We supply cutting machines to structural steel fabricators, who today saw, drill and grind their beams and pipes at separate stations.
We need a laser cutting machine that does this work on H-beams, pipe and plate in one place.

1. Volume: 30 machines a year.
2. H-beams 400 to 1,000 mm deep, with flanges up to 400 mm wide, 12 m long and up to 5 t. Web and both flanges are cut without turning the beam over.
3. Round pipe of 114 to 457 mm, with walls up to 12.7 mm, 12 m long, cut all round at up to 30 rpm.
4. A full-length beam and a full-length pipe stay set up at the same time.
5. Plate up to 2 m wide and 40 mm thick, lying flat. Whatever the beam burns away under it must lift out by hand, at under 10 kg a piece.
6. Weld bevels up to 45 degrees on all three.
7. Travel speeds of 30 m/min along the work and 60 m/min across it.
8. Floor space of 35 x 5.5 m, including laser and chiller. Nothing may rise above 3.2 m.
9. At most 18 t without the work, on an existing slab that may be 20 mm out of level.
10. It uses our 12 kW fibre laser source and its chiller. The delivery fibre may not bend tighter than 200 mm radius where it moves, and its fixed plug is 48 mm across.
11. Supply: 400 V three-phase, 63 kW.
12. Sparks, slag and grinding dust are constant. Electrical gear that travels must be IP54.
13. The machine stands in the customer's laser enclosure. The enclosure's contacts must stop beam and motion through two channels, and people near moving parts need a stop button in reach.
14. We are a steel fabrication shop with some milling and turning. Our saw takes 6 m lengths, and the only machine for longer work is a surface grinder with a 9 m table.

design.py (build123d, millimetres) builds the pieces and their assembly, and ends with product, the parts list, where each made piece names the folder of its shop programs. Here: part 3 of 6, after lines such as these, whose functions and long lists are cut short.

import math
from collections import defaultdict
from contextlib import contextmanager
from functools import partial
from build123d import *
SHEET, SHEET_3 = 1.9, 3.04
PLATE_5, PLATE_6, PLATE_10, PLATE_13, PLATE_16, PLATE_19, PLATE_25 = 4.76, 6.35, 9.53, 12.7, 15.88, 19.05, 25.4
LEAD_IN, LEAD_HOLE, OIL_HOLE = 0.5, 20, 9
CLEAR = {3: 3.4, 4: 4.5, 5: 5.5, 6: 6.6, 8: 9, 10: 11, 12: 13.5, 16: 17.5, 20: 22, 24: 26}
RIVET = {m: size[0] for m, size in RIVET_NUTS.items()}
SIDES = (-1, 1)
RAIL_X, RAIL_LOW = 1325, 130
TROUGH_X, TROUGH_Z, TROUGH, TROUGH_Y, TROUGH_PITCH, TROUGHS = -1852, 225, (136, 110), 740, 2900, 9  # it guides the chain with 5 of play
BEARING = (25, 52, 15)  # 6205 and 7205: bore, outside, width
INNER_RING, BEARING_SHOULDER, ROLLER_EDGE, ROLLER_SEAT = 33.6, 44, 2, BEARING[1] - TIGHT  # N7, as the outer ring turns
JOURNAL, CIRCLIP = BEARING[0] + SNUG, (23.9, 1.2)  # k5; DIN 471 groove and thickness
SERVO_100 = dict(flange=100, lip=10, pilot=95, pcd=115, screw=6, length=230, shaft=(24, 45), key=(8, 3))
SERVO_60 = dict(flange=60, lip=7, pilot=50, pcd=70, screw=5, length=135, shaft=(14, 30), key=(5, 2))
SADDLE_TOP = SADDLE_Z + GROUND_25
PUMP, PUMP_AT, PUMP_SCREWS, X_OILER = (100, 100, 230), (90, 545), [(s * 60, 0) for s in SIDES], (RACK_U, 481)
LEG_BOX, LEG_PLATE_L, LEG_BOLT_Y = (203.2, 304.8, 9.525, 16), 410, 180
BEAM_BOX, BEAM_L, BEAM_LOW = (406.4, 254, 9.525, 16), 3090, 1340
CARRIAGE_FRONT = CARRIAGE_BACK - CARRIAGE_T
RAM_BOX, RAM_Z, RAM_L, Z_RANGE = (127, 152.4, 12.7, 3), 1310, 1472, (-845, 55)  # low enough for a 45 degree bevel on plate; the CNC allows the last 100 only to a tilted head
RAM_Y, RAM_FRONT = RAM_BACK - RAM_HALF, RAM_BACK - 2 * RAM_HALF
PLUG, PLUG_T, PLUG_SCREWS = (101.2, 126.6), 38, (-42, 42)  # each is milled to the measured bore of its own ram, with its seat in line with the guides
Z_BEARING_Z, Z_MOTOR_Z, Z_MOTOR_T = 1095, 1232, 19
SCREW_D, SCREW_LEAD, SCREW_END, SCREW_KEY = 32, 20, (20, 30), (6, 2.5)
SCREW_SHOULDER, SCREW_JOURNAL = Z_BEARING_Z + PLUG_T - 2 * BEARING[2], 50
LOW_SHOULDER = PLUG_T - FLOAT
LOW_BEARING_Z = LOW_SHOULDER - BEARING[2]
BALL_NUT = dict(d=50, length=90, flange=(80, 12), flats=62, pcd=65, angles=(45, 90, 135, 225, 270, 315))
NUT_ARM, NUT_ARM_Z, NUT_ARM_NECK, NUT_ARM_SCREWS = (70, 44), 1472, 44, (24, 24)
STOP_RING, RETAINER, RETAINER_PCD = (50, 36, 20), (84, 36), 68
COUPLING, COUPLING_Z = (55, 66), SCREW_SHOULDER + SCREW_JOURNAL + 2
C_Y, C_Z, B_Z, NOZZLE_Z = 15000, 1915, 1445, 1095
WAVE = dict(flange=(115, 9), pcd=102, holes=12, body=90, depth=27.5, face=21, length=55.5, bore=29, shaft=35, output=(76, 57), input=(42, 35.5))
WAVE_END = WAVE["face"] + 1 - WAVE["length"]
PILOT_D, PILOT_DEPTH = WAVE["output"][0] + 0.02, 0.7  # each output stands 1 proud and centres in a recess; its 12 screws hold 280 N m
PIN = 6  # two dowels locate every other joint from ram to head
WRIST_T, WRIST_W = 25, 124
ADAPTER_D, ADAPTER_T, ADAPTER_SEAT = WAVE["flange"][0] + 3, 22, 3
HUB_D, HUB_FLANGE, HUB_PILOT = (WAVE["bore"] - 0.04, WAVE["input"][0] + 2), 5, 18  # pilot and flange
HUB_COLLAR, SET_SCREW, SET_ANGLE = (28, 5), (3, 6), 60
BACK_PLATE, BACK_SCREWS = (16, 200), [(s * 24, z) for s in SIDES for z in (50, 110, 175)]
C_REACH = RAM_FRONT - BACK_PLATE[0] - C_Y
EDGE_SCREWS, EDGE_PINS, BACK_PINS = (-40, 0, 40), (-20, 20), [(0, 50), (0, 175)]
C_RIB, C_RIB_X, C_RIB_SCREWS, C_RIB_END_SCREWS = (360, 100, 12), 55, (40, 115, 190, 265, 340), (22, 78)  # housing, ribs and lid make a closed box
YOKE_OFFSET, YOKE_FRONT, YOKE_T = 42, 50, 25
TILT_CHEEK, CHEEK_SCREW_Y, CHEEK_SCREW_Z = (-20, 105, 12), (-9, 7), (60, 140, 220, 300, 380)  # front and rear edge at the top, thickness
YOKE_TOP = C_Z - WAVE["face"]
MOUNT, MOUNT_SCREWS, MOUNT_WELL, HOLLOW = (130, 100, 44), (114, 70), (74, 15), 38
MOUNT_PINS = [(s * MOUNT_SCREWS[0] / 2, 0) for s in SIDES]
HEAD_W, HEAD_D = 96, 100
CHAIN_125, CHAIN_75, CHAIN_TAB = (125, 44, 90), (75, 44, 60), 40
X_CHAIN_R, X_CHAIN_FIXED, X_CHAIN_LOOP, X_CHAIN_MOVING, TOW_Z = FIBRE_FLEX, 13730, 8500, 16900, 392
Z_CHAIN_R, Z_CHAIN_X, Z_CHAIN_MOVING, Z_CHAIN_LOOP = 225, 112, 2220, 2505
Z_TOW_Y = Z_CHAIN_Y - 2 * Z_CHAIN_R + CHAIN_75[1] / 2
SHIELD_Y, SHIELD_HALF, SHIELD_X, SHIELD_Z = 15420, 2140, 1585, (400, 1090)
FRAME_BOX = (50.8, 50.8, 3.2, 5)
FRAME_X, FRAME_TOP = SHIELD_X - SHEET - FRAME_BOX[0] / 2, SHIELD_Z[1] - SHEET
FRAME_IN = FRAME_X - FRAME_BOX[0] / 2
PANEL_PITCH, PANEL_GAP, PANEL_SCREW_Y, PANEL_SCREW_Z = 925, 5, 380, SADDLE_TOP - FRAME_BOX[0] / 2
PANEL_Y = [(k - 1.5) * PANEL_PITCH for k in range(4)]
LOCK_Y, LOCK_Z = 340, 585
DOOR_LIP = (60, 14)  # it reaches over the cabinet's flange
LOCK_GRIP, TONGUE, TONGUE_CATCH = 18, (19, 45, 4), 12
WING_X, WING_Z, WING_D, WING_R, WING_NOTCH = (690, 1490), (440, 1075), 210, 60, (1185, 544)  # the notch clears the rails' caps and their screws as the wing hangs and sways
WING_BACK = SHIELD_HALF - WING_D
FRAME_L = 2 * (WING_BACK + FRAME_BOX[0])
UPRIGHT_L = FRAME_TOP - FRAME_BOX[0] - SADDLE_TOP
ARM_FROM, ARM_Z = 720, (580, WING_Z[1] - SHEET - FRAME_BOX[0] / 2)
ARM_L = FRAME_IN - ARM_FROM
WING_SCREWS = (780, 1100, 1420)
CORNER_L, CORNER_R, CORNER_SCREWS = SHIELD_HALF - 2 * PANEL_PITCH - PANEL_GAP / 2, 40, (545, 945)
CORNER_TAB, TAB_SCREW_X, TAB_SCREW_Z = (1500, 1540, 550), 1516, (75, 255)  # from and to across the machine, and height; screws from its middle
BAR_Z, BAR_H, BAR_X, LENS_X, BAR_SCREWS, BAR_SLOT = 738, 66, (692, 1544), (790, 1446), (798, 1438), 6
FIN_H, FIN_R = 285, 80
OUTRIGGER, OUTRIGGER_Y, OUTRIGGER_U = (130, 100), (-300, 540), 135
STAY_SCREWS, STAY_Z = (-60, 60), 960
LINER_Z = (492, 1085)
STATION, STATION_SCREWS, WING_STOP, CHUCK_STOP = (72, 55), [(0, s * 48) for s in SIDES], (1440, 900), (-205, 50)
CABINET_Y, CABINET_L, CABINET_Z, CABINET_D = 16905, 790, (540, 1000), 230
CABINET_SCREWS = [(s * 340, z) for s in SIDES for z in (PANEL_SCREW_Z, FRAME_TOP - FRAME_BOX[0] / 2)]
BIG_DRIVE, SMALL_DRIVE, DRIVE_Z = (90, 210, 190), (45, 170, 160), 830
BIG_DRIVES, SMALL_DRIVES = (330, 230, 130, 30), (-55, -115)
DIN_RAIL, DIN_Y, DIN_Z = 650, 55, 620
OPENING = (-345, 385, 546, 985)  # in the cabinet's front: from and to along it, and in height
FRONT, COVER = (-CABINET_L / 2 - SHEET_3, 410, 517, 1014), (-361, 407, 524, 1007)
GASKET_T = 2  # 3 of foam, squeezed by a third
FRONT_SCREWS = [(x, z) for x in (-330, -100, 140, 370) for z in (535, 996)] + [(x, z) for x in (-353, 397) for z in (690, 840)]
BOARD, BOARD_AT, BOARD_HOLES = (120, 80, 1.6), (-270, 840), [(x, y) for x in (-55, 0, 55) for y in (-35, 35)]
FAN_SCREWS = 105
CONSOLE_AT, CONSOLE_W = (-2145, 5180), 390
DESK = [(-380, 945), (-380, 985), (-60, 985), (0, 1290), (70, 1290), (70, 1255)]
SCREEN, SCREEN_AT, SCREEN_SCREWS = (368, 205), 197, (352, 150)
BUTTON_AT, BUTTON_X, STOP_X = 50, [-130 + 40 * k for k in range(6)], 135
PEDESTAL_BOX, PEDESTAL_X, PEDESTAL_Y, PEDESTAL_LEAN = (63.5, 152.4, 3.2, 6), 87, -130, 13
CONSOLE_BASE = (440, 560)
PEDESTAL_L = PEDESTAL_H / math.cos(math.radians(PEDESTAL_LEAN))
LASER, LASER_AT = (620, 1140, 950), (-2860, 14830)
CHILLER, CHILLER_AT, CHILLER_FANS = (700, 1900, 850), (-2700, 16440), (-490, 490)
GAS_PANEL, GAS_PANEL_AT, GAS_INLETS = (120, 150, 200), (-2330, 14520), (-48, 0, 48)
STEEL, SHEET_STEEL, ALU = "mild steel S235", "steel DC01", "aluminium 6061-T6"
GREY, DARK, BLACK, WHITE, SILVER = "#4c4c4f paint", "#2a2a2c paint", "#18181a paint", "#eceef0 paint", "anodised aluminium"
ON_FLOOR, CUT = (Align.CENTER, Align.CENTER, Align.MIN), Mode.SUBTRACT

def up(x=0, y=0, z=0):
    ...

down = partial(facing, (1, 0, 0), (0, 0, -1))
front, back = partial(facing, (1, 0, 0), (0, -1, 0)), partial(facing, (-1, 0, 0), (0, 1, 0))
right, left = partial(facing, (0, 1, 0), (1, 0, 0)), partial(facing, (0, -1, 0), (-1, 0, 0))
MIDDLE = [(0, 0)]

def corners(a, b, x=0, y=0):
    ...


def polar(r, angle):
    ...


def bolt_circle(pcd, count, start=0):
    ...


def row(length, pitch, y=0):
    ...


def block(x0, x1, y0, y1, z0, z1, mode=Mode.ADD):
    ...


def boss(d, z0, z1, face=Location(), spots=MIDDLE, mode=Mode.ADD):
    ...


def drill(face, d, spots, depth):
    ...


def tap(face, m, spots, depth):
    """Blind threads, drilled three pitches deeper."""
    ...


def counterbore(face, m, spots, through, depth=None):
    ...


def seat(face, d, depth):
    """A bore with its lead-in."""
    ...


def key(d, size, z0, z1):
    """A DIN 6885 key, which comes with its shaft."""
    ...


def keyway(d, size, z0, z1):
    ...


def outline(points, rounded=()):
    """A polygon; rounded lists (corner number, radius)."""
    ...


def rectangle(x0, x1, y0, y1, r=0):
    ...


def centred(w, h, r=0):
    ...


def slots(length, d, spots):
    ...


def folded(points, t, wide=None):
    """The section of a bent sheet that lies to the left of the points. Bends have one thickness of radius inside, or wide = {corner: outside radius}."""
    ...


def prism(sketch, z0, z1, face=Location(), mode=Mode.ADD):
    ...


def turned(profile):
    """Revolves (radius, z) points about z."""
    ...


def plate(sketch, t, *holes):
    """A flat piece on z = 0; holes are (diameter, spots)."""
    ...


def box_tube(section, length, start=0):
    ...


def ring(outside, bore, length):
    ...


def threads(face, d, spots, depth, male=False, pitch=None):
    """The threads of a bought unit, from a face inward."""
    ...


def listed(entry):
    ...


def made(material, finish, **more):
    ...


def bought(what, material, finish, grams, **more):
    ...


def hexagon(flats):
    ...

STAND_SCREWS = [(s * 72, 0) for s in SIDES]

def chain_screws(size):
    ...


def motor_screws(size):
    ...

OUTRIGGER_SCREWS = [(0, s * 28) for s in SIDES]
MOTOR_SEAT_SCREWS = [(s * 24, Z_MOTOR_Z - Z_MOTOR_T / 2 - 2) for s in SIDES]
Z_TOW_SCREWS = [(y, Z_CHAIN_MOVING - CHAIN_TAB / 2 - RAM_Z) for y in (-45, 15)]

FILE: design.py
@made(ALU, SILVER)
def make_z_motor_seat():
    top = up(z=Z_MOTOR_T)
    with BuildPart() as base:
        prism(centred(*PLUG, 6), 0, Z_MOTOR_T)
        seat(top, SERVO_100["pilot"], 4)
        drill(top, 60, MIDDLE, Z_MOTOR_T)
        drill(top, 6, motor_screws(SERVO_100), Z_MOTOR_T)
        for side in (left(-PLUG[0] / 2), right(PLUG[0] / 2)):
            tap(side * Pos(0, Z_MOTOR_T - Z_MOTOR_Z), 6, MOTOR_SEAT_SCREWS, 15)
    return base.part


BALL_SCREW = "ball screw and nut 32 x 20 with wipers and oil port, thread 1066 long, 30 kN"
NUT_SCREWS = [polar(BALL_NUT["pcd"] / 2, a) for a in BALL_NUT["angles"]]


@bought(BALL_SCREW, "bearing steel", "bright steel", 6600, threads=threads(up(z=SCREW_SHOULDER + SCREW_JOURNAL), 25, MIDDLE, 20, True, 1.5))
def make_ball_screw():
    top = SCREW_SHOULDER + SCREW_JOURNAL
    with BuildPart() as screw:
        boss(JOURNAL, LOW_BEARING_Z, top)
        boss(CIRCLIP[0], LOW_SHOULDER - 20, LOW_BEARING_Z)
        boss(JOURNAL, LOW_SHOULDER - 20, LOW_BEARING_Z - CIRCLIP[1] - 0.1)
        boss(SCREW_D, LOW_SHOULDER, SCREW_SHOULDER)
        boss(SCREW_END[0], top, top + SCREW_END[1])
        key(SCREW_END[0], SCREW_KEY, top + 4, top + SCREW_END[1] - 2)
    return screw.part


@bought(BALL_SCREW, "bearing steel", "grey steel", 935)
def make_ball_nut():
    d, t = BALL_NUT["flange"]
    with BuildPart() as nut:
        boss(d, 0, t)
        block(-BALL_NUT["flats"] / 2, BALL_NUT["flats"] / 2, -d, d, 0, t, Mode.INTERSECT)
        boss(BALL_NUT["d"] - 0.04, t - BALL_NUT["length"], 0)
        drill(up(z=t), SCREW_D + 0.1, MIDDLE, BALL_NUT["length"])
        drill(up(z=t), CLEAR[8], NUT_SCREWS, t)
    return nut.part


@made(ALU, SILVER)
def make_nut_arm():  # reaches from the carriage through the ram's slot
    (w, t), reach, neck = NUT_ARM, CARRIAGE_FRONT - RAM_Y, NUT_ARM_NECK / 2
    half = [(w / 2, -44), (w / 2, 36), (neck, 54), (neck, reach)]
    with BuildPart() as arm:
        prism(outline(half + [(-x, y) for x, y in half[::-1]], [(k, 12) for k in (0, 1, 2, 5, 6, 7)]), 0, t)
        seat(up(z=t), BALL_NUT["d"], t)
        tap(up(z=t), 8, NUT_SCREWS, 22)
        tap(back(0, reach, t / 2), 10, corners(*NUT_ARM_SCREWS), 24)
    return arm.part


PAIR = "matched pair of angular contact ball bearings 7205 DB, sealed"


@bought(PAIR, "bearing steel", "ground steel", 90)
def make_thrust_pair_inner_ring():
    return ring(INNER_RING, BEARING[0], 2 * BEARING[2])


@bought(PAIR, "bearing steel", "ground steel", 170)
def make_thrust_pair_outer_ring():
    return ring(BEARING[1], INNER_RING + 0.1, 2 * BEARING[2])


@bought("precision lock nut M25 x 1.5", "steel", "blackened steel", 60, threads=threads(up(z=16), 25, MIDDLE, 16, pitch=1.5))
def make_lock_nut():
    with BuildPart() as nut:
        boss(33, 0, 6)
        prism(hexagon(36), 6, 16)
        drill(up(z=16), 25, MIDDLE, 16)
    return nut.part


@bought("backlash-free clamp coupling 55 x 66, bores 20 and 24 with keyways, 60 N m", "aluminium", "aluminium", 330)
def make_coupling():
    d, long = COUPLING
    with BuildPart() as coupling:
        turned([(0, 0), (d / 2, 0), (d / 2, 25), (d / 2 - 3, 25), (d / 2 - 3, long - 25), (d / 2, long - 25), (d / 2, long), (0, long)])
        drill(down(), SCREW_END[0], MIDDLE, 30)
        keyway(SCREW_END[0], SCREW_KEY, 0, 30)
        drill(up(z=long), SERVO_100["shaft"][0], MIDDLE, long - 30)
        keyway(SERVO_100["shaft"][0], SERVO_100["key"], 30, long)
    return coupling.part


@bought("polyurethane stop ring for a 32 mm screw", "rubber", "#d8b13a rubber", 23)
def make_stop_ring():
    return ring(*STOP_RING)


@made(STEEL, WHITE)
def make_z_tow_arm():
    x, y, z = RAM_BOX[0] / 2, Z_TOW_Y - RAM_Y, Z_TOW_SCREWS[0][1]
    with BuildPart() as arm:
        prism(folded([(x, 35), (x, y), (Z_CHAIN_X + 42, y)], PLATE_5), z - 30, z + 18)
        drill(right(x + PLATE_5), CLEAR[6], Z_TOW_SCREWS, PLATE_5)
        drill(front(Z_CHAIN_X, y, z), CLEAR[6], [(u, 0) for u in chain_screws(CHAIN_75)], PLATE_5)
    return arm.part


# ---------------------------------------------------------------- wrist and head
WAVE_SCREWS, ADAPTER_SCREWS = bolt_circle(WAVE["pcd"], WAVE["holes"], 15), bolt_circle(WAVE["pcd"], 4)
OUTPUT_SCREWS, HUB_SCREWS = bolt_circle(WAVE["output"][1], WAVE["holes"]), bolt_circle(WAVE["input"][1], 6, 30)
STRAIN_WAVE, WAVE_RATIO = "strain wave reducer, hollow unit 25, 100 to 1, 67 N m, bore 29", 100
VALVE_Y, VALVE_SCREWS = 310, [(0, s * 45) for s in SIDES]


@bought(STRAIN_WAVE, "alloy steel", "grey steel", 1428)
def make_wave_housing():
    (d, t), face = WAVE["flange"], WAVE["face"]
    with BuildPart() as case:
        boss(WAVE["body"] - 0.03, -WAVE["depth"], face - 1)
        chamfer(case.edges().filter_by(GeomType.CIRCLE), 0.8)
        boss(d, 0, t)
        drill(up(z=t), CLEAR[4], WAVE_SCREWS, t)
        boss(WAVE["output"][0] + 0.2, 2.2, face, mode=CUT)
        boss(WAVE["shaft"] + 0.2, -WAVE["depth"], face, mode=CUT)
    return case.part


@bought(STRAIN_WAVE, "bearing steel", "bright steel", 420, threads=threads(up(z=WAVE["face"]), 4, OUTPUT_SCREWS, 6))
def make_wave_output():
    with BuildPart() as disc:
        boss(WAVE["output"][0], 2.3, WAVE["face"])
        drill(up(z=WAVE["face"]), 4, OUTPUT_SCREWS, 6)
        drill(up(z=WAVE["face"]), WAVE["shaft"] + 0.9, MIDDLE, WAVE["face"])
    return disc.part


@bought(STRAIN_WAVE, "alloy steel", "bright steel", 200, threads=threads(down(z=WAVE_END), 3, HUB_SCREWS, 4.5))
def make_wave_input():
    with BuildPart() as shaft:
        boss(WAVE["shaft"], WAVE_END, WAVE_END + WAVE["length"])
        boss(WAVE["input"][0], WAVE_END, -WAVE["depth"] - 0.1)
        drill(down(z=WAVE_END), 3, HUB_SCREWS, 4.5)
        drill(down(z=WAVE_END), WAVE["bore"], MIDDLE, WAVE["length"])
    return shaft.part


SET_FACE = Rot(0, 0, SET_ANGLE) * right(z=-HUB_COLLAR[1] / 2)


@listed({"bought": "ISO4026 M{}x{}".format(*SET_SCREW)})
def make_set_screw():
    m, length = SET_SCREW
    with BuildPart() as screw:
        boss(m, -length, 0)
        prism(hexagon(m / 2), -2, 0, mode=CUT)
    return screw.part


@made("steel C45", "bright steel")
def make_input_hub():  # carries the motor's torque into the wave generator
    pilot, flange, top, (collar, low) = HUB_D[0] / 2, HUB_D[1] / 2, HUB_FLANGE + HUB_PILOT, HUB_COLLAR
    with BuildPart() as hub:
        turned([(0, 0), (flange, 0), (flange, HUB_FLANGE), (pilot, HUB_FLANGE), (pilot, top - LEAD_IN), (pilot - LEAD_IN, top), (0, top)])
        boss(collar, -low, 0)
        seat(down(z=-low), SERVO_60["shaft"][0], top + low)
        keyway(SERVO_60["shaft"][0], SERVO_60["key"], -low, top)
        boss(SET_SCREW[0], 0, collar / 2, SET_FACE, mode=CUT)
        drill(down(), CLEAR[3], HUB_SCREWS, HUB_FLANGE)
    return hub.part


@made(ALU, "black anodised aluminium")
def make_motor_adapter():
    with BuildPart() as adapter:
        boss(ADAPTER_D, 0, ADAPTER_T)
        chamfer(adapter.edges().filter_by(GeomType.CIRCLE), 1)
        seat(up(z=ADAPTER_T), SERVO_60["pilot"], ADAPTER_T)
        seat(down(), WAVE["body"], ADAPTER_SEAT)
        drill(up(z=ADAPTER_T), CLEAR[4], ADAPTER_SCREWS, ADAPTER_T)
        tap(up(z=ADAPTER_T), 5, motor_screws(SERVO_60), 12)
        boss(CLEAR[5], 0, ADAPTER_D / 2, down(z=HUB_FLANGE - WAVE_END - WRIST_T) * SET_FACE, mode=CUT)  # key for the hub's set screw
    return adapter.part


def wave_seat():
    """In a plate on z = 0: the reducer comes from below, its motor from above."""
    seat(down(), WAVE["body"], WRIST_T)
    tap(down(), 4, WAVE_SCREWS, 13)
    tap(up(z=WRIST_T), 4, ADAPTER_SCREWS, 11)


RIB_SCREWS_BELOW = [(s * C_RIB_X, C_REACH - v) for s in SIDES for v in C_RIB_SCREWS]
RIB_SCREWS_BEHIND = [(s * C_RIB_X, WRIST_T + v) for s in SIDES for v in C_RIB_END_SCREWS]


def round_ended(length):
    with BuildSketch() as sketch:
        Circle(WRIST_W / 2)
        Rectangle(WRIST_W, length, align=(Align.CENTER, Align.MIN))
        split(bisect_by=Plane.XZ.offset(-length))
    return sketch.sketch

@made(ALU, SILVER)
def make_turn_housing():
    with BuildPart() as housing:
        prism(round_ended(C_REACH), 0, WRIST_T)
        wave_seat()
        counterbore(Rot(0, 180, 0), 6, RIB_SCREWS_BELOW, WRIST_T)
        tap(back(0, C_REACH, WRIST_T / 2), 8, [(x, 0) for x in EDGE_SCREWS], 22)
        drill(back(0, C_REACH, WRIST_T / 2), PIN, [(x, 0) for x in EDGE_PINS], 14)
    return housing.part


@made(ALU, SILVER)
def make_wrist_back_plate():  # z looks toward the ram
    t, h = BACK_PLATE
    with BuildPart() as base:
        prism(rectangle(-WRIST_W / 2, WRIST_W / 2, 0, h), 0, t)
        drill(up(z=t), CLEAR[8], BACK_SCREWS, t)
        drill(up(z=t), PIN, BACK_PINS + [(x, WRIST_T / 2) for x in EDGE_PINS], t)
        counterbore(up(z=t), 8, [(x, WRIST_T / 2) for x in EDGE_SCREWS], t)
        counterbore(up(z=t), 6, RIB_SCREWS_BEHIND, t)
    return base.part


@made(ALU, SILVER)
def make_wrist_rib():
    l, h, t = C_RIB
    with BuildPart() as rib:
        prism(rectangle(0, l, 0, h), 0, t)
        tap(front(z=t / 2), 6, [(v, 0) for v in C_RIB_SCREWS], 15)
        tap(back(0, h, t / 2), 6, [(-v, 0) for v in C_RIB_SCREWS], 15)
        tap(left(z=t / 2), 6, [(-v, 0) for v in C_RIB_END_SCREWS], 15)
    return rib.part


@made(ALU, SILVER)
def make_wrist_lid():
    return plate(rectangle(-WRIST_W / 2, WRIST_W / 2, C_REACH - C_RIB[0], C_REACH - 0.5, 2), PLATE_6, (CLEAR[6], RIB_SCREWS_BELOW), (5, [(0, VALVE_Y + v) for _, v in VALVE_SCREWS]))


@made(ALU, SILVER)
def make_yoke_top():
    w, t = WRIST_W / 2, YOKE_T + PILOT_DEPTH
    with BuildPart() as top:
        prism(outline([(-w, -YOKE_FRONT), (w, -YOKE_FRONT), (w, YOKE_OFFSET), (-w, YOKE_OFFSET)], [(0, 30), (1, 30)]), 0, t)
        drill(up(z=t), PILOT_D, MIDDLE, PILOT_DEPTH)
        drill(up(z=t), HOLLOW, MIDDLE, t)
        counterbore(down(), 4, OUTPUT_SCREWS, YOKE_T)
        tap(back(0, YOKE_OFFSET, YOKE_T / 2), 10, YOKE_SCREWS, 19)
        drill(back(0, YOKE_OFFSET, YOKE_T / 2), PIN, YOKE_PINS, 14)
        for s, side in zip(SIDES, (left, right)):
            tap(side(s * w, 0, YOKE_T / 2), 8, [(s * y, 0) for y in CHEEK_SCREW_Y], 16)
    return top.part


YOKE_SCREWS, YOKE_PINS = [(s * 38, 0) for s in SIDES], [(s * 53, 0) for s in SIDES]
TILT_L = YOKE_TOP - B_Z
CHEEK_SCREWS = [(y, TILT_L - YOKE_T / 2) for y in CHEEK_SCREW_Y] + [(YOKE_OFFSET + WRIST_T / 2, z) for z in CHEEK_SCREW_Z]


@made(ALU, SILVER)
def make_tilt_housing():  # z looks toward the ram, y up from the tilt axis
    root = up(0, TILT_L - YOKE_T / 2, WRIST_T)
    with BuildPart() as arm:
        prism(round_ended(TILT_L), 0, WRIST_T)
        wave_seat()
        counterbore(root, 10, YOKE_SCREWS, WRIST_T)
        drill(root, PIN, YOKE_PINS, WRIST_T)
        for s, side in zip(SIDES, (left, right)):
            tap(side(s * WRIST_W / 2, 0, WRIST_T / 2), 8, [(s * z, 0) for z in CHEEK_SCREW_Z], 16)
    return arm.part


@made(ALU, SILVER)
def make_tilt_cheek():  # two make a channel of the tilt housing, 125 deep at the yoke top; x runs from C's axis toward the ram, y up from the tilt axis
    (ahead, behind, t), low, knee = TILT_CHEEK, CHEEK_SCREW_Z[0] - 20, TILT_L - 60
    shape = [(YOKE_OFFSET, low), (YOKE_OFFSET + WRIST_T + 10, low), (behind, knee), (behind, TILT_L), (ahead, TILT_L), (ahead, knee)]
    return plate(outline(shape, [(k, 8) for k in range(6)]), t, (CLEAR[8], CHEEK_SCREWS))


SCANNER_SCREWS = [(s * 15, MOUNT[2] / 2) for s in SIDES]


@made(ALU, "black anodised aluminium")
def make_head_mount():  # z looks forward from the tilt reducer's face
    w, h, t = MOUNT
    with BuildPart() as mount:
        prism(centred(w, h, 8), -PILOT_DEPTH, t)
        drill(down(z=-PILOT_DEPTH), PILOT_D, MIDDLE, PILOT_DEPTH)
        seat(up(z=t), MOUNT_WELL[0], t - MOUNT_WELL[1])
        drill(up(z=t), PIN, MOUNT_PINS, 12)
        drill(up(z=t), HOLLOW, MIDDLE, t)
        drill(up(z=t), CLEAR[4], OUTPUT_SCREWS, t)
        tap(up(z=t), 6, corners(*MOUNT_SCREWS), 15)
        tap(front(0, -h / 2), 5, SCANNER_SCREWS, 10)
    return mount.part


HEAD = "12 kW fibre laser cutting head, 500 from nozzle to QBH socket, with motor focus, capacitive gap sensor and crash sensor, fieldbus, 24 V"
SOCKET_TOP, QBH_PLUG = 150, 110  # a short head: beyond its rigid plug the fibre has room to bend under the turn housing and before the ram
HEAD_TOP, AMPLIFIER_Z, WATER_PORTS = SOCKET_TOP + QBH_PLUG, (50, 120), (100, 75)


@bought(HEAD, "aluminium", "#d3d5d8 paint", 8200)
def make_cutting_head():  # origin where its axis meets the tilt axis
    w, d, tip = HEAD_W / 2, HEAD_D / 2, NOZZLE_Z - B_Z
    with BuildPart() as head:
        prism(centred(HEAD_W, HEAD_D, 10), -55, 125)  # focus lens and collimator
        prism(centred(HEAD_W - 12, HEAD_D - 12, 8), -135, -55)  # protective windows
        turned([(0, 125), (38, 125), (32, 135), (32, SOCKET_TOP), (0, SOCKET_TOP)])  # QBH socket and its locking ring
        turned([(0, SOCKET_TOP), (24, SOCKET_TOP), (24, HEAD_TOP - 20), (16, HEAD_TOP - 20), (16, HEAD_TOP), (0, HEAD_TOP)])  # the fibre's plug, locked in
        turned([(0, -135), (34, -135), (34, -185), (18, -220), (13, tip + 35), (0, tip + 35)])  # sensor body
        block(-MOUNT[0] / 2, MOUNT[0] / 2, d - 8, d, -MOUNT[1] / 2, MOUNT[1] / 2)
        drill(back(0, d), CLEAR[6], corners(*MOUNT_SCREWS), 8)
        drill(back(0, d), PIN + 0.02, MOUNT_PINS[:1], 8)  # one dowel centres the head in a hole, the other clocks it in a slot
        prism(slots(PIN + 1, PIN + 0.02, MOUNT_PINS[1:]), -8, 0, back(0, d), CUT)
        prism(centred(64, 28, 4), 0, 5, front(0, 6 - d, -85))  # window drawer and its screws
        boss(9, 5, 10, front(0, 6 - d, -85), [(s * 24, 0) for s in SIDES])
        prism(centred(30, 16, 7), -2, 0, front(0, -d, 50), CUT)  # focus scale
        drill(front(0, -d, 35), 7, corners(64, 150), 2)
        block(-w - 20, -w, -30, 10, *AMPLIFIER_Z)  # sensor amplifier
        boss(12, 0, 14, right(w, -15), [(0, z) for z in (*WATER_PORTS, 0)])  # water in and out, gas
    return head.part


@bought(HEAD, "ceramic", "#3b3b3d plastic", 40)
def make_ceramic_ring():
    return ring(26, 10, 18)


@bought(HEAD, "copper", "copper", 25)
def make_nozzle():
    with BuildPart() as nozzle:
        turned([(1, 0), (2.5, 0), (11, 12), (11, 17), (5, 17)])
    return nozzle.part


@bought("laser line scanner for edge finding, fieldbus, 24 V 5 W", "aluminium", "#b9bbbe paint", 450)
def make_line_scanner():  # hangs under the head mount
    with BuildPart() as scanner:
        block(-25, 85, -18, 18, -5, 0)
        block(30, 85, -18, 18, -95, -5)
        block(38, 77, -10, 10, -95, -93, CUT)
        drill(up(), CLEAR[5], [(x, 0) for x, _ in SCANNER_SCREWS], 5)
    return scanner.part


def valve_block():
    with BuildPart() as valve:
        prism(centred(56, 106, 5), 0, 6)
        prism(centred(56, 66, 6), 6, 85)
        boss(50, 85, 125)
        drill(up(z=6), CLEAR[5], VALVE_SCREWS, 6)
    return valve.part


@bought("proportional assist-gas valve with pressure sensor and fieldbus, 0.2 to 25 bar, normally shut, 24 V 8 W", "aluminium", "black paint", 900)
def make_gas_valve():
    return valve_block()


@bought("5/2 bistable solenoid air valve, 6 bar, 24 V 3 W", "aluminium", "black paint", 700)
def make_chuck_valve():  # it stays as it is without power, so the jaws keep their grip
    return valve_block()


@bought("oil pump 2 litres with timer, three outlets, tees and a metering valve for each oil point, 24 V 24 W", "aluminium", "black paint", 3200)
def make_oil_pump():
    w, l, h = PUMP
    with BuildPart() as pump:
        add(plate(centred(w + 40, l, 5), 4, (CLEAR[6], PUMP_SCREWS)))
        prism(centred(w, l, 10), 4, h)
        boss(34, h, h + 14, up(22, 22))  # filler cap
    return pump.part


# ---------------------------------------------------------------- shields, drawn for the right side, with y from their middle
FRAME_HALF, FRAME_WALL = FRAME_BOX[0] / 2, FRAME_BOX[2]
PANEL_HOLES = [y + s * PANEL_SCREW_Y for y in PANEL_Y for s in SIDES]


@made(STEEL, DARK)
def make_shield_rail():  # along z; drilled for the panels' rivet nuts outside and above, and the cabinet's inside
    with BuildPart() as tube:
        add(box_tube(FRAME_BOX, FRAME_L, -FRAME_L / 2))
        for side in (left(-FRAME_HALF), back(0, FRAME_HALF)):
            drill(side, RIVET[6], [(0, y) for y in PANEL_HOLES], FRAME_WALL)
        drill(right(FRAME_HALF), RIVET[6], [(0, s * (CABINET_Y - SHIELD_Y + y)) for s in SIDES for y, _ in CABINET_SCREWS[::2]], FRAME_WALL)
    return tube.part


@made(STEEL, DARK)
def make_shield_upright():
    with BuildPart() as tube:
        add(box_tube(FRAME_BOX, UPRIGHT_L, SADDLE_TOP))
        drill(right(FRAME_HALF), RIVET[6], [(0, z) for z in CORNER_SCREWS], FRAME_BOX[0])
    return tube.part


@made(STEEL, DARK)
def make_wing_arm():
    with BuildPart() as tube:
        add(box_tube(FRAME_BOX, ARM_L, ARM_FROM))
        drill(back(0, FRAME_HALF), RIVET[6], [(0, x) for x in WING_SCREWS], FRAME_WALL)
        drill(right(FRAME_HALF), RIVET[6], [(0, x + 30) for x in WING_SCREWS[::2]], FRAME_BOX[0])
    return tube.part


def panel(*holes, rim=((-52, 0),)):
    (low, top), half = SHIELD_Z, (PANEL_PITCH - PANEL_GAP) / 2
    with BuildPart() as sheet:
        prism(folded([(-25, low), (0, low), (0, top), *((x, top - drop) for x, drop in rim)], SHEET), -half, half, front())
        drill(up(FRAME_X - SHIELD_X, 0, top), CLEAR[6], [(0, s * PANEL_SCREW_Y) for s in SIDES], SHEET)
        drill(right(), CLEAR[6], [(s * PANEL_SCREW_Y, PANEL_SCREW_Z) for s in SIDES], SHEET)
        for d, spots in holes:
            drill(right(), d, spots, SHEET)
    return sheet.part


LOCKS = [(s * LOCK_Y, LOCK_Z) for s in SIDES]


@made(SHEET_STEEL, WHITE)
def make_side_panel():
    return panel()


@made(SHEET_STEEL, WHITE)
def make_service_door():  # its lip hooks behind the top rail; it is lifted off by the bottom flange
    reach, drop = DOOR_LIP
    return panel((22.3, LOCKS), rim=((-reach, 0), (-reach, drop)))


LOCK_END = down(z=0.2 - LOCK_GRIP - TONGUE[2])


@bought("quarter-turn cabinet lock M22, 8 mm square", "zinc", "black paint", 60, threads=threads(up(), 22, MIDDLE, LOCK_GRIP, True, 1.5) + threads(LOCK_END, 6, MIDDLE, 12))
def make_door_lock():
    with BuildPart() as lock:
        turned([(0, -LOCK_GRIP), (11, -LOCK_GRIP), (11, 0), (16, 0), (14, 5), (0, 5)])
        prism(centred(8, 8), 0, 5, mode=CUT)
        prism(centred(8, 8), -TONGUE[2], 0, LOCK_END)
        drill(LOCK_END, 6, MIDDLE, 12)
    return lock.part


@bought("tongue 45 for a quarter-turn lock", "steel", "zinc steel", 28)
def make_lock_tongue():
    w, reach, t = TONGUE
    with BuildPart() as tongue:
        prism(rectangle(-w / 2, w / 2, -reach, w / 2, 5), 0, t)
        prism(centred(8.1, 8.1), 0, t, mode=CUT)
    return tongue.part


@made(STEEL, DARK)
def make_lock_keeper():
    h = LOCK_Z - TONGUE[1] + TONGUE_CATCH - SADDLE_TOP
    return plate(outline([(-28, 0), (28, 0), (18, h), (-18, h)], [(2, 6), (3, 6)]), PLATE_5)


@bought("panel nut M22 x 1.5", "zinc", "zinc steel", 8, threads=threads(up(z=6), 22, MIDDLE, 6, pitch=1.5))
def make_panel_nut():
    return plate(hexagon(27), 6, (22, MIDDLE))


@made(SHEET_STEEL, WHITE)
def make_fin():
    top, half = SHIELD_Z[1], PANEL_PITCH - PANEL_GAP / 2
    with BuildPart() as fin:
        prism(folded([(-50, top), (0, top), (0, top + FIN_H)], SHEET_3), -half, half, front())
        prism(rectangle(-half, half, top - FIN_H, top + FIN_H, FIN_R), -60, 10, right(), Mode.INTERSECT)
        drill(up(FRAME_X - SHIELD_X, 0, top + SHEET_3), CLEAR[6], [(0, y) for y in PANEL_HOLES[2:6]], SHEET_3)
    return fin.part


LINER_SCREWS = [(y, z) for y in (-PANEL_PITCH, 0) for z in CORNER_SCREWS]


@made(SHEET_STEEL, BLACK)
def make_spark_liner():
    return plate(rectangle(4 - WING_BACK, 360, *LINER_Z, 4), SHEET_3, (CLEAR[6], LINER_SCREWS))


# A wing's section: y from its face, and height
WING_SECTION = [(WING_D, WING_Z[1]), (0, WING_Z[1]), (0, WING_Z[0]), (WING_D, WING_Z[0])]
BAR_LEAD = 1100


def wing_skin():
    with BuildPart() as skin:
        prism(folded(WING_SECTION, SHEET, {1: WING_R, 2: WING_R}), WING_X[0] + PLATE_5, WING_X[1] - 1, right())
        block(WING_NOTCH[0], WING_X[1], 0, WING_D, WING_Z[0], WING_NOTCH[1], CUT)  # passes over bellows and buffer
        drill(up(0, WING_D - FRAME_HALF, WING_Z[1]), CLEAR[6], [(x, 0) for x in WING_SCREWS], SHEET)
        prism(slots(BAR_SLOT, CLEAR[4], [(x, 0) for x in BAR_SCREWS]), -SHEET, 0, front(z=BAR_Z), CUT)  # behind the light bar
        drill(front(BAR_LEAD, 0, BAR_Z), 14, MIDDLE, SHEET)
    return skin.part


@made(SHEET_STEEL, "#dcdee1 paint")
def make_right_wing():
    return wing_skin()


@made(SHEET_STEEL, "#dcdee1 paint")
def make_left_wing():
    with BuildPart() as skin:
        add(wing_skin())
        mirror(about=Plane.YZ, mode=Mode.REPLACE)
    return skin.part


@made(STEEL, WHITE)
def make_wing_cheek():
    return plate(outline(WING_SECTION, [(1, WING_R), (2, WING_R)]), PLATE_5)


WING_BACK_SCREWS = [(x + 30, z) for x in WING_SCREWS[::2] for z in ARM_Z]
WING_PORT = (1470, 1000)


@made(SHEET_STEEL, BLACK)
def make_wing_back():
    (x0, _), (low, top), (nx, nz), x1 = WING_X, WING_Z, WING_NOTCH, FRAME_IN - 6
    return plate(outline([(x0, low), (nx, low), (nx, nz), (x1, nz), (x1, top), (x0, top)]), SHEET, (CLEAR[6], WING_BACK_SCREWS), (LEAD_HOLE, [WING_PORT]))


# A corner's plan: x, and y from the wing's face
CORNER_PLAN = [(WING_X[1], 70), (WING_X[1], 0), (SHIELD_X, 0), (SHIELD_X, CORNER_L)]
SHIELD_MID, SHIELD_H = sum(SHIELD_Z) / 2, SHIELD_Z[1] - SHIELD_Z[0]
TAB_SCREWS = [(TAB_SCREW_X, s * z) for s in SIDES for z in TAB_SCREW_Z]


@made(SHEET_STEEL, WHITE)
def make_corner_post():
    with BuildPart() as post:
        prism(folded(CORNER_PLAN, SHEET, {2: CORNER_R}), -SHIELD_H / 2, SHIELD_H / 2)
        drill(right(SHIELD_X), CLEAR[6], [(WING_D - FRAME_HALF, z - SHIELD_MID) for z in CORNER_SCREWS], SHEET)
        drill(front(), CLEAR[6], TAB_SCREWS, SHEET)
    return post.part


@made(SHEET_STEEL, DARK)
def make_corner_tab():  # reaches from the frame to the corner post's face, and takes its screws
    near, far, h = CORNER_TAB
    with BuildPart() as tab:
        prism(folded([(near, SHEET), (far, SHEET), (far, WING_D - FRAME_BOX[0])], SHEET_3), -h / 2, h / 2)
        drill(front(0, SHEET), RIVET[6], TAB_SCREWS, SHEET_3)
    return tab.part


@made(SHEET_STEEL, WHITE)
def make_corner_lid():
    return plate(outline([(WING_X[1], WING_D), *CORNER_PLAN[1:], (FRAME_IN, CORNER_L), (FRAME_IN, WING_D)], [(1, 2 * SHEET), (2, CORNER_R)]), SHEET)


LIGHT_BAR = "LED status bar 24 V 6 W, blue"


@bought(LIGHT_BAR, "aluminium", "black paint", 650, threads=threads(back(z=BAR_Z), 4, [(x - sum(BAR_SCREWS) / 2, 0) for x in BAR_SCREWS], 7))
def make_light_bar():
    half, lens = (BAR_X[1] - BAR_X[0]) / 2, (LENS_X[1] - LENS_X[0]) / 2
    with BuildPart() as bar:
        prism(centred(2 * half, BAR_H, 3), 0, 10, front(z=BAR_Z))
        prism(centred(2 * lens, 44, 8), 8, 10, front(z=BAR_Z), CUT)
        drill(back(z=BAR_Z), 4, [(x - sum(BAR_SCREWS) / 2, 0) for x in BAR_SCREWS], 7)
    return bar.part


@bought(LIGHT_BAR, "PC", "#1b8fd6 plastic", 150)
def make_light_bar_lens():
    with BuildPart() as lens:
        prism(centred(LENS_X[1] - LENS_X[0], 44, 8), 8, 14, front(z=BAR_Z))
    return lens.part


@made(STEEL, DARK)
def make_outrigger():
    return plate(rectangle(-20, OUTRIGGER[0] - 30, -OUTRIGGER[1] / 2, OUTRIGGER[1] / 2, 6), PLATE_10, (CLEAR[10], OUTRIGGER_SCREWS))


@made(STEEL, DARK)
def make_shield_stay():  # from the leg to the top rail
    x, z = RAIL_X + LEG_BOX[0] / 2, FRAME_TOP - FRAME_BOX[0]
    with BuildPart() as stay:
        prism(folded([(FRAME_X + 15, z), (x, z), (x, STAY_Z - 25)], PLATE_5), -90, 90, front())
        drill(left(x, 0, STAY_Z), CLEAR[8], [(y, 0) for y in STAY_SCREWS], PLATE_5)
    return stay.part


@made(STEEL, DARK)
def make_x_tow_arm():
    with BuildPart() as arm:
        prism(folded([(TROUGH_X - 70, TOW_Z - PLATE_5), (-FRAME_IN - 10, TOW_Z - PLATE_5), (-FRAME_IN - 10, SADDLE_TOP - FRAME_BOX[0])], PLATE_5), -CHAIN_TAB, 200, front())
        drill(up(TROUGH_X, CHAIN_TAB / 2, TOW_Z), CLEAR[6], [(x, 0) for x in chain_screws(CHAIN_125)], PLATE_5)
    return arm.part


# ---------------------------------------------------------------- drive cabinet: z runs from its back wall toward the door, y is the height
def drive_screws(size):
    return [(0, s * (size[1] / 2 + 14)) for s in SIDES]


DRIVES = [(BIG_DRIVE, x) for x in BIG_DRIVES] + [(SMALL_DRIVE, x) for x in SMALL_DRIVES]
DIN_SCREWS = [(s * (DIN_RAIL / 2 - 15), 0) for s in SIDES]
CABINET_NUTS = [(x, DRIVE_Z + v) for size, x in DRIVES for _, v in drive_screws(size)] + [(DIN_Y + u, DIN_Z) for u, _ in DIN_SCREWS]
PORT_Z, GROMMET = 110, (40, 32, 43)
GLANDS = {25: 30, 40: 46}  # EN 62444: thread, across flats
GLAND_H, GLAND_THREAD, GLAND_NUT, INSERT_PCD = 30, 10, 5, 22
# Each cable passes a gland that is shut on it: {place: the cables' diameters}
ROOF_LEADS = {**{x: [d] for (_, x), d in zip(DRIVES, (14, 14, 12, 12, 9, 9))}, -230: [5, 4, 8, 6, 8, 6], -310: [5] * 5}
FLOOR_LEADS = {-340: [20], -230: [10]}
ROOF_PORTS, FLOOR_PORTS = list(ROOF_LEADS), list(FLOOR_LEADS)


def gland_thread(leads):
    return 25 if sum(leads) <= 17 else 40


def gland_holes(leads):
    return bolt_circle(INSERT_PCD, len(leads)) if len(leads) > 1 else MIDDLE


def make_gland(leads):  # as tightened
    m = gland_thread(leads)
    with BuildPart() as gland:
        boss(m, -GLAND_THREAD, GLAND_H)
        fillet(gland.edges().sort_by(Axis.Z)[-1], 3)
        for z0, z1 in ((0, 5), (12, 24)):
            prism(hexagon(GLANDS[m]), z0, z1)
        for d, spot in zip(leads, gland_holes(leads)):
            drill(up(z=GLAND_H), d, [spot], GLAND_H + GLAND_THREAD)
    return gland.part


def make_gland_nut(m):
    return plate(hexagon(GLANDS[m]), GLAND_NUT, (m, MIDDLE))


@made(SHEET_STEEL, DARK)
def make_cabinet():
    (low, top), t, d = CABINET_Z, SHEET_3, CABINET_D
    with BuildPart() as box:
        prism(folded([(PANEL_SCREW_Z - 16, d - t), (low, d - t), (low, -t), (top, -t), (top, d - t), (FRAME_TOP - 10, d - t)], t), -CABINET_L / 2, CABINET_L / 2, right())
        drill(up(z=d), CLEAR[6], CABINET_SCREWS, t)
        drill(up(), RIVET[5], CABINET_NUTS, t)
        drill(up(*BOARD_AT), 3, BOARD_HOLES, t)
        for wall, ports in ((front(0, top - t, PORT_Z), ROOF_LEADS), (front(0, low, FLOOR_PORT_Z), FLOOR_LEADS)):
            for x, leads in ports.items():
                drill(wall, gland_thread(leads) + 0.3, [(x, 0)], t)
    return box.part


FLOOR_PORT_Z, FAN_AT = 180, (850, 115)


@made(SHEET_STEEL, DARK)
def make_cabinet_end():  # its slots lie behind the filter fan at one end, and the outlet filter at the other
    low, top = CABINET_Z
    shape = outline([(low, -SHEET_3), (top, -SHEET_3), (top, CABINET_D), (low, CABINET_D)], [(k, 2 * SHEET_3) for k in (0, 1)])
    with BuildPart() as end:
        add(plate(shape, SHEET_3, (RIVET[4], corners(FAN_SCREWS, FAN_SCREWS, *FAN_AT))))
        with BuildSketch(), Locations(FAN_AT), GridLocations(13, 1, 7, 1):
            SlotOverall(90, 7, rotation=90)
        extrude(amount=SHEET_3, mode=CUT)
    return end.part


def window_frame(rim, t, hole):
    with BuildPart() as frame:
        add(plate(rectangle(*rim, 4), t, (hole, FRONT_SCREWS)))
        prism(rectangle(*OPENING, 4), 0, t, mode=CUT)
    return frame.part


@made(STEEL, DARK)
def make_cabinet_front():  # welded on all round
    return window_frame(FRONT, PLATE_5, 5)


@made("foam", "black rubber")
def make_cover_gasket():  # closed-cell EPDM
    return window_frame(COVER, GASKET_T, CLEAR[5])


@made(SHEET_STEEL, DARK)
def make_cabinet_cover():  # shuts the cabinet to IP54, behind the service door
    return plate(rectangle(*COVER, 4), SHEET, (CLEAR[5], FRONT_SCREWS))


def filter_housing():
    with BuildPart() as housing:
        add(plate(centred(120, 120, 6), 25, (CLEAR[4], corners(FAN_SCREWS, FAN_SCREWS))))
        with Locations((0, 0, 25)), GridLocations(10, 1, 9, 1):
            Box(5, 90, 8, mode=CUT)
    return housing.part


@bought("filter fan 120 x 120 with guard, IP54, 24 V 5 W", "PBT", "black plastic", 220)
def make_cabinet_fan():
    return filter_housing()


@bought("outlet filter 120 x 120 with louvre, IP54", "PBT", "black plastic", 90)
def make_outlet_filter():
    return filter_housing()


def grommet(size, panel):
    hole, bore, lip = (d / 2 for d in size)
    with BuildPart() as rubber:
        turned([(bore, -2), (lip, -2), (lip, 0), (hole, 0), (hole, panel), (lip, panel), (lip, panel + 2), (bore, panel + 2)])
    return rubber.part


@bought("rubber grommet for a 40 mm hole, 40 x 32, 3 mm panel", "rubber", "black rubber", 8, flexible=True)
def make_grommet():
    return grommet(GROMMET, SHEET_3)


@bought("rubber grommet for a 40 mm hole, 40 x 32, 9.5 mm panel", "rubber", "black rubber", 12, flexible=True)
def make_beam_grommet():
    return grommet(GROMMET, BEAM_BOX[2])


@bought("rubber grommet for a 20 mm hole, 20 x 12, 2 mm panel", "rubber", "black rubber", 2, flexible=True)
def make_small_grommet():
    return grommet((LEAD_HOLE, 12, 23), SHEET)


def servo_drive(size):
    w, h, d = size
    with BuildPart() as drive:
        add(plate(centred(w, h + 42, 3), 3, (CLEAR[5], drive_screws(size))))
        block(-w / 2, w / 2, -h / 2, h / 2, 3, d)
        with Locations((0, 0, 30)), GridLocations(10, 1, int(w // 10) - 1, 1):
            Box(5, h, 44, mode=CUT)  # heat sink
        block(-14, 14, h / 2 - 35, h / 2 - 15, d - 2, d, CUT)  # display
        block(-10, 10, 15 - h / 2, 20, d, d + 10)  # fieldbus and safe torque off sockets
        boss(24, 0, 8, back(0, h / 2, PORT_Z))  # motor socket
    return drive.part


@bought("servo drive 400 V 3 kW, 28 A peak, fieldbus, safe torque off", "PC-ABS V0", "#55585c plastic", 2700)
def make_large_drive():
    return servo_drive(BIG_DRIVE)


@bought("servo drive 400 V 500 W, 5.5 A peak, fieldbus, safe torque off", "PC-ABS V0", "#55585c plastic", 1100)
def make_small_drive():
    return servo_drive(SMALL_DRIVE)


FIELD_DRIVE, FIELD_DRIVE_AT = (90, 170, 130), (110, 190)


@bought("field servo drive IP65, 400 V 3 kW, 28 A peak, fieldbus, safe torque off", "aluminium", "black paint", 3200)
def make_chuck_drive():
    return servo_drive(FIELD_DRIVE)


@bought("DIN rail EN 60715 35 x 7.5", "steel", "zinc steel", 190)
def make_din_rail():
    half = [(13.5, 0), (13.5, 6.5), (17.5, 6.5), (17.5, 7.5), (12.5, 7.5), (12.5, 1)]
    with BuildPart() as rail:
        prism(outline(half + [(-y, z) for y, z in half[::-1]]), -DIN_RAIL / 2, DIN_RAIL / 2, right())
        drill(up(z=1), CLEAR[5], DIN_SCREWS, 1)
    return rail.part


MODULE_H, TERMINAL_ROW = 90, 34
MODULES = {  # width, depth, places
    "Earth terminal": (18, 50, -232), "Breaker": (54, 78, -194), "Bus junction": (36, 90, -147), "Branch breaker": (54, 78, -100, -44),
    "Contactor": (54, 100, 12, 68), "Drive breaker": (54, 78, 124, 180), "Safety relay": (54, 115, 236), "Power supply": (72, 125, 308)}


def din_module(name):
    """A device that clips on the EN 60715 rail, with terminals above and below."""
    w, d = MODULES[name][:2]
    with BuildPart() as device:
        block(-w / 2, w / 2, -MODULE_H / 2, MODULE_H / 2, 4, d - 20)
        block(-w / 2, w / 2, -23, 23, d - 20, d)
        block(-w, w, -17.5, 17.5, 6.5, 7.5, CUT)
        block(-w, w, -16, 16, 0, 7, CUT)
        drill(up(z=d - 20), 6, [(x - w / 2, s * TERMINAL_ROW) for x, _ in row(w, 18) for s in SIDES], 5)
    return device.part


@bought("circuit breaker 3-pole C32, 400 V, with rail clip", "PA6 V0", "#d8d8d4 plastic", 350)
def make_breaker():
    return din_module("Breaker")


@bought("circuit breaker 3-pole C10, 400 V, with rail clip", "PA6 V0", "#d8d8d4 plastic", 350)
def make_branch_breaker():
    return din_module("Branch breaker")


@bought("circuit breaker 3-pole C20, 400 V, with rail clip", "PA6 V0", "#d8d8d4 plastic", 350)
def make_drive_breaker():
    return din_module("Drive breaker")


@bought("fieldbus junction, two ports with data and 24 V in one cable (EtherCAT P), with rail clip", "PA6 V0", "#d8d8d4 plastic", 120)
def make_bus_junction():
    return din_module("Bus junction")


@bought("protective earth terminal block 16 mm2, with rail clip", "PA6 V0", "#7fb23a plastic", 60)
def make_earth_terminal():
    return din_module("Earth terminal")


@bought("safety contactor 3-pole 32 A, 24 V coil, with rail clip", "PA6 V0", "#55585c plastic", 550)
def make_contactor():
    return din_module("Contactor")


@bought("two-channel safety relay 24 V with instant and 0.5 s delayed contacts, with rail clip", "PA6 V0", "#e3c21c plastic", 350)
def make_safety_relay():
    return din_module("Safety relay")


@bought("power supply 400 V to 24 V 10 A, with rail clip", "aluminium", "aluminium", 1000)
def make_power_supply():
    return din_module("Power supply")


@made("FR4", "green")
def make_interface_board():  # brake outputs, limit switch inputs and the 24 V branches
    return plate(centred(*BOARD[:2]), BOARD[2], (3.2, BOARD_HOLES))


@bought("hexagon standoff M3 x 10, male and female", "brass", "nickel", 2, threads=threads(up(), 3, MIDDLE, 5, True) + threads(up(z=10), 3, MIDDLE, 7))
def make_standoff():
    with BuildPart() as post:
        prism(hexagon(5.5), 0, 10)
        boss(3, -5, 0)
        drill(up(z=10), 3, MIDDLE, 7)
    return post.part


# ---------------------------------------------------------------- console
DESK_HALF = CONSOLE_W / 2 - SHEET_3
SCREEN_TILT = math.degrees(math.atan2(DESK[3][0] - DESK[2][0], DESK[3][1] - DESK[2][1]))
SCREEN_FACE = front(0, *DESK[2]) * Rot(-SCREEN_TILT, 0, 0)
PANEL_BUTTONS = [(x, BUTTON_AT) for x in (*BUTTON_X, STOP_X)]  # IEC 60947-5-1: holes of 22.3
KEYBOARD, KEYBOARD_AT, KEYBOARD_SCREWS = (330, 190), (0, -255), (310, 170)
DESK_BACK, DESK_LOW = DESK[4][0], DESK[0][1]
COVER_SCREWS = [(s * 150, z) for s in SIDES for z in (DESK_LOW + 25, DESK[5][1] + 12)]


@made(SHEET_STEEL, WHITE)
def make_desk_shell():
    with BuildPart() as shell:
        prism(folded(DESK[::-1], SHEET), -DESK_HALF, DESK_HALF, right())
        prism(centred(SCREEN[0] - 36, SCREEN[1] - 24, 3), -SHEET, 0, SCREEN_FACE * Pos(0, SCREEN_AT), CUT)
        drill(SCREEN_FACE, CLEAR[4], corners(*SCREEN_SCREWS, 0, SCREEN_AT), SHEET)
        drill(SCREEN_FACE, 22.3, PANEL_BUTTONS, SHEET)
        drill(up(*KEYBOARD_AT, DESK[1][1]), RIVET[4], corners(*KEYBOARD_SCREWS), SHEET)
        drill(up(*KEYBOARD_AT, DESK[1][1]), LEAD_HOLE, MIDDLE, SHEET)
        drill(back(0, DESK_BACK), RIVET[4], COVER_SCREWS[1::2], SHEET)
    return shell.part


@made(SHEET_STEEL, WHITE)
def make_desk_side():
    return plate(outline([*DESK[:5], (DESK_BACK, DESK_LOW)], [(k, 2 * SHEET) for k in (1, 3, 4)]), SHEET_3)


@made(SHEET_STEEL, WHITE)
def make_desk_floor():
    low = DESK_LOW - SHEET_3
    with BuildPart() as floor:
        prism(folded([(DESK[0][0], low), (DESK_BACK, low), (DESK_BACK, DESK_LOW + 38)], SHEET_3), 0.5 - DESK_HALF, DESK_HALF - 0.5, right())
        block(-CONSOLE_W / 2, CONSOLE_W / 2, DESK[0][0], DESK_BACK - 16, low, DESK_LOW)
        drill(up(0, PEDESTAL_Y, DESK_LOW), GROMMET[0], MIDDLE, SHEET_3)
        drill(back(0, DESK_BACK), RIVET[4], COVER_SCREWS[::2], SHEET_3)
    return floor.part


@made(SHEET_STEEL, WHITE)
def make_desk_cover():  # with slots for the computer's air
    with BuildPart() as cover:
        add(plate(rectangle(-DESK_HALF, DESK_HALF, DESK_LOW + 6, DESK[4][1] - 6, 4), SHEET, (CLEAR[4], COVER_SCREWS)))
        with BuildSketch(), Locations((0, 1130)), GridLocations(16, 130, 12, 2):
            SlotOverall(60, 5, rotation=90)
        extrude(amount=SHEET, mode=CUT)
    return cover.part


@made(STEEL, "#d5d7da paint")
def make_pedestal_tube():
    with BuildPart() as tube:
        add(box_tube(PEDESTAL_BOX, PEDESTAL_L + 100, -50))
        for z, keep in ((0, Keep.TOP), (PEDESTAL_L, Keep.BOTTOM)):
            split(bisect_by=Plane(up(z=z) * Rot(-PEDESTAL_LEAN, 0, 0)), keep=keep)
    return tube.part


@made(SHEET_STEEL, "#d5d7da paint")
def make_pedestal_web():  # the cables leave under the rear one
    half = PEDESTAL_X - PEDESTAL_BOX[0] / 2
    return plate(rectangle(-half, half, 70, PEDESTAL_L - 16), SHEET)


@made(STEEL, "#d5d7da paint")
def make_console_base():
    return plate(centred(*CONSOLE_BASE, 40), PLATE_10)


@bought("five-axis CNC panel computer with 15.6 inch screen, 24 V 60 W", "aluminium", "#0c0c0e plastic", 3800, threads=threads(down(), 4, corners(*SCREEN_SCREWS), 7))
def make_screen():
    w, h = SCREEN
    with BuildPart() as screen:
        prism(centred(w, h, 5), 0, 9)
        prism(centred(w - 24, h - 16), 8.5, 9, mode=CUT)
        prism(centred(w - 38, h - 26, 3), -40, 0)
        drill(down(), 4, corners(*SCREEN_SCREWS), 7)
    return screen.part


@bought("industrial keyboard with touch pad, USB", "ABS", "black plastic", 700)
def make_keyboard():
    with BuildPart() as keyboard:
        prism(centred(*KEYBOARD, 8), 0, 12)
        with Locations((0, 30, 12)), GridLocations(21, 21, 14, 5):
            Box(17, 17, 4, align=ON_FLOOR)
        block(-45, 45, -85, -35, 11, 12, CUT)
        drill(up(z=12), CLEAR[4], corners(*KEYBOARD_SCREWS), 12)
    return keyboard.part


@made("aluminium 5052-H32", "black anodised aluminium")
def make_button_plate():
    return plate(rectangle(-SCREEN[0] / 2, SCREEN[0] / 2, BUTTON_AT - 36, BUTTON_AT + 32, 4), SHEET, (22.3, PANEL_BUTTONS))


@bought("push button 22 mm, 1 NO, 24 V", "stainless steel", "bright steel", 30, threads=threads(up(), 22, MIDDLE, 30, True, 1.5))
def make_push_button():
    with BuildPart() as button:
        turned([(0, -30), (11, -30), (11, 0), (13, 0), (12, 3), (9, 3), (9, 5), (0, 5)])
    return button.part


@bought("two-channel mushroom stop switch for a 22 mm hole, 24 V", "PA6", "red plastic", 56, threads=threads(up(), 22, MIDDLE, 40, True, 1.5))
def make_stop_button():
    with BuildPart() as button:
        turned([(0, -40), (11, -40), (11, 0), (14.75, 0), (14.75, 11), (10, 11), (10, 20), (20, 22), (20, 33), (14, 39), (0, 39)])
    return button.part


STOP_STATION = "stop station IP65 with a two-channel mushroom switch, 24 V"


@bought(STOP_STATION, "PC", "#e3c21c plastic", 190)
def make_stop_station():
    side, h = STATION
    with BuildPart() as box:
        add(plate(centred(side, side + 46, 6), SHEET_3, (CLEAR[6], STATION_SCREWS)))
        prism(centred(side, side, 6), SHEET_3, h)
        boss(18, 0, 12, front(side / 3, -side / 2, h / 2))  # cable gland
    return box.part


@bought(STOP_STATION, "PA6", "red plastic", 25)
def make_station_button():
    with BuildPart() as button:
        turned([(0, 0), (10, 0), (10, 9), (20, 11), (20, 22), (14, 28), (0, 28)])
    return button.part


PENDANT, PENDANT_MAGNET = "wired hand pendant with two-channel stop button, 24 V", (30, 5)
PENDANT_SIZE = (62, 130, 26)


@bought(PENDANT, "ABS", "black plastic", 280)
def make_pendant():
    with BuildPart() as pendant:
        prism(centred(*PENDANT_SIZE[:2], 10), 0, PENDANT_SIZE[2])
        boss(34, 26, 34, up(0, 30))  # hand wheel
        drill(down(), PENDANT_MAGNET[0] + 0.1, MIDDLE, PENDANT_MAGNET[1])
    return pendant.part

@made(SHEET_STEEL, "#d5d7da paint")
def make_pendant_cradle():  # the pendant stands in it, and its magnet keeps it upright
    low, deep = -PENDANT_SIZE[1] / 2, PENDANT_SIZE[2] + 3
    with BuildPart() as cradle:
        prism(folded([(low, 0), (low, deep), (low + 12, deep)], SHEET), -20, 20, right())
    return cradle.part


@listed({"bought": "MAGNET {}x{}".format(*PENDANT_MAGNET)})
def make_pendant_magnet():
    with BuildPart() as magnet:
        boss(PENDANT_MAGNET[0], 0, PENDANT_MAGNET[1])
    return magnet.part


@bought(PENDANT, "PA6", "red plastic", 15)
def make_pendant_stop():
    with BuildPart() as button:
        turned([(0, 26), (10, 26), (10, 34), (18, 36), (18, 46), (0, 48)])
    return button.part


# ---------------------------------------------------------------- laser source and chiller
def floor_unit(size):
    """A cabinet on four feet, with door seams down its sides."""
    w, l, h = size
    with BuildPart() as unit:
        prism(centred(w, l, 25), 70, h)
        fillet(unit.edges().group_by(Axis.Z)[-1], 10)
        boss(70, 0, 70, spots=corners(w - 130, l - 160))
        with Locations(*[(x, y, 90) for x, y in corners(w, l - 120)]):
            Box(6, 5, h - 120, align=ON_FLOOR, mode=CUT)
        with Locations(left(-w / 2, 0, h / 2)), GridLocations(1, 40, 1, 10):
            Box(l - 300, 18, 8, mode=CUT)  # air inlet
    return unit.part


def fan_guard():
    with BuildPart() as guard:
        turned([(0, 0), (250, 0), (250, 10), (235, 10), (235, 55), (222, 55), (222, 8), (70, 8), (70, 60), (0, 60)])
        for d in (230, 300, 370):
            add(Pos(0, 0, 48) * ring(d + 12, d, 6))
        with Locations((0, 0, 50)), PolarLocations(148, 12):
            Box(165, 8, 6)
    return guard.part


SOURCE, COOLER = "fibre laser source 12 kW, 1070 nm, 400 V 40 kW, with main switch, fused distribution and interlock", "water chiller, two circuits, 400 V 14 kW"
LASER_PANEL = front(LASER[0] / 2 - 100, -LASER[1] / 2)


@bought(SOURCE, "steel", "#e2e4e6 paint", 420000)
def make_laser_source():
    with BuildPart() as source:
        add(floor_unit(LASER))
        block(LASER[0] / 2 - 185, LASER[0] / 2 - 180, -LASER[1] / 2, 3 - LASER[1] / 2, 90, LASER[2] - 30, CUT)
    return source.part


@bought(SOURCE, "steel", "black paint", 6000)
def make_laser_fan():
    return fan_guard()


@bought(SOURCE, "PC", "black plastic", 200)
def make_laser_display():
    return plate(centred(90, 75, 5), 6)


@bought(SOURCE, "PA6", "black plastic", 60)
def make_laser_switch():
    with BuildPart() as switch:
        boss(46, 0, 8)
        block(-5, 5, -20, 20, 8, 24)
    return switch.part


@bought(SOURCE, "PC", "#f0142d plastic", 250)
def make_beacon():
    with BuildPart() as beacon:
        turned([(0, 0), (28, 0), (28, 10), (12, 14), (12, 45), (30, 50), (30, 140), (18, 162), (0, 166)])
    return beacon.part


@bought(COOLER, "steel", "#e2e4e6 paint", 480000)
def make_chiller():
    return floor_unit(CHILLER)


@bought(COOLER, "steel", "#333335 paint", 6000)
def make_chiller_fan():
    return fan_guard()


@bought(COOLER, "brass", "#333335 paint", 500)
def make_chiller_valve():
    with BuildPart() as valve:
        boss(60, 0, 8)
        boss(42, 8, 50)
        block(-6, 6, 0, 60, 24, 36)
    return valve.part


@bought("gas panel: oxygen and nitrogen solenoid valves, normally shut, 24 V 8 W, with check valves, 25 bar, and air filter regulator, 6 bar", "aluminium", "black paint", 4500)
def make_gas_panel():
    w, l, h = GAS_PANEL
    with BuildPart() as station:
        add(plate(centred(w + 50, 50, 5), SHEET_3, (CLEAR[6], STAND_SCREWS)))
        prism(centred(w, l, 6), SHEET_3, h)
        boss(40, h, h + 14, spots=[(-25, y) for y in GAS_INLETS])  # gauges
        boss(28, h, h + 24, spots=[(30, y) for y in GAS_INLETS])  # shut-off knobs
    return station.part


# ================================================================ assembly, in the order in which it is built
PLACES, BODIES, JOINS, STEPS, MOUNTED = defaultdict(list), defaultdict(list, frame=[]), [], [[]], []
JOINT_LIST, STOPS, COUPLES, SLINGS, DRIVEN_BY, SEATS, EARTHS = [], [], [], [], {}, {}, {}
ABOVE, BELOW, AHEAD, BEHIND = (0, 0, 1), (0, 0, -1), (0, -1, 0), (0, 1, 0)


def looks(frame, sign=1):
    return [round(sign * v, 6) for v in Plane(frame).z_dir]


def copy_of(piece, place, body):
    PLACES[piece].append(place)
    name = f"{piece}-{len(PLACES[piece])}"
    BODIES[body].append(name)
    return name


def step(names, way, travel):
    STEPS[-1].append({"put": names, "from": way, "travel": travel})
    return names
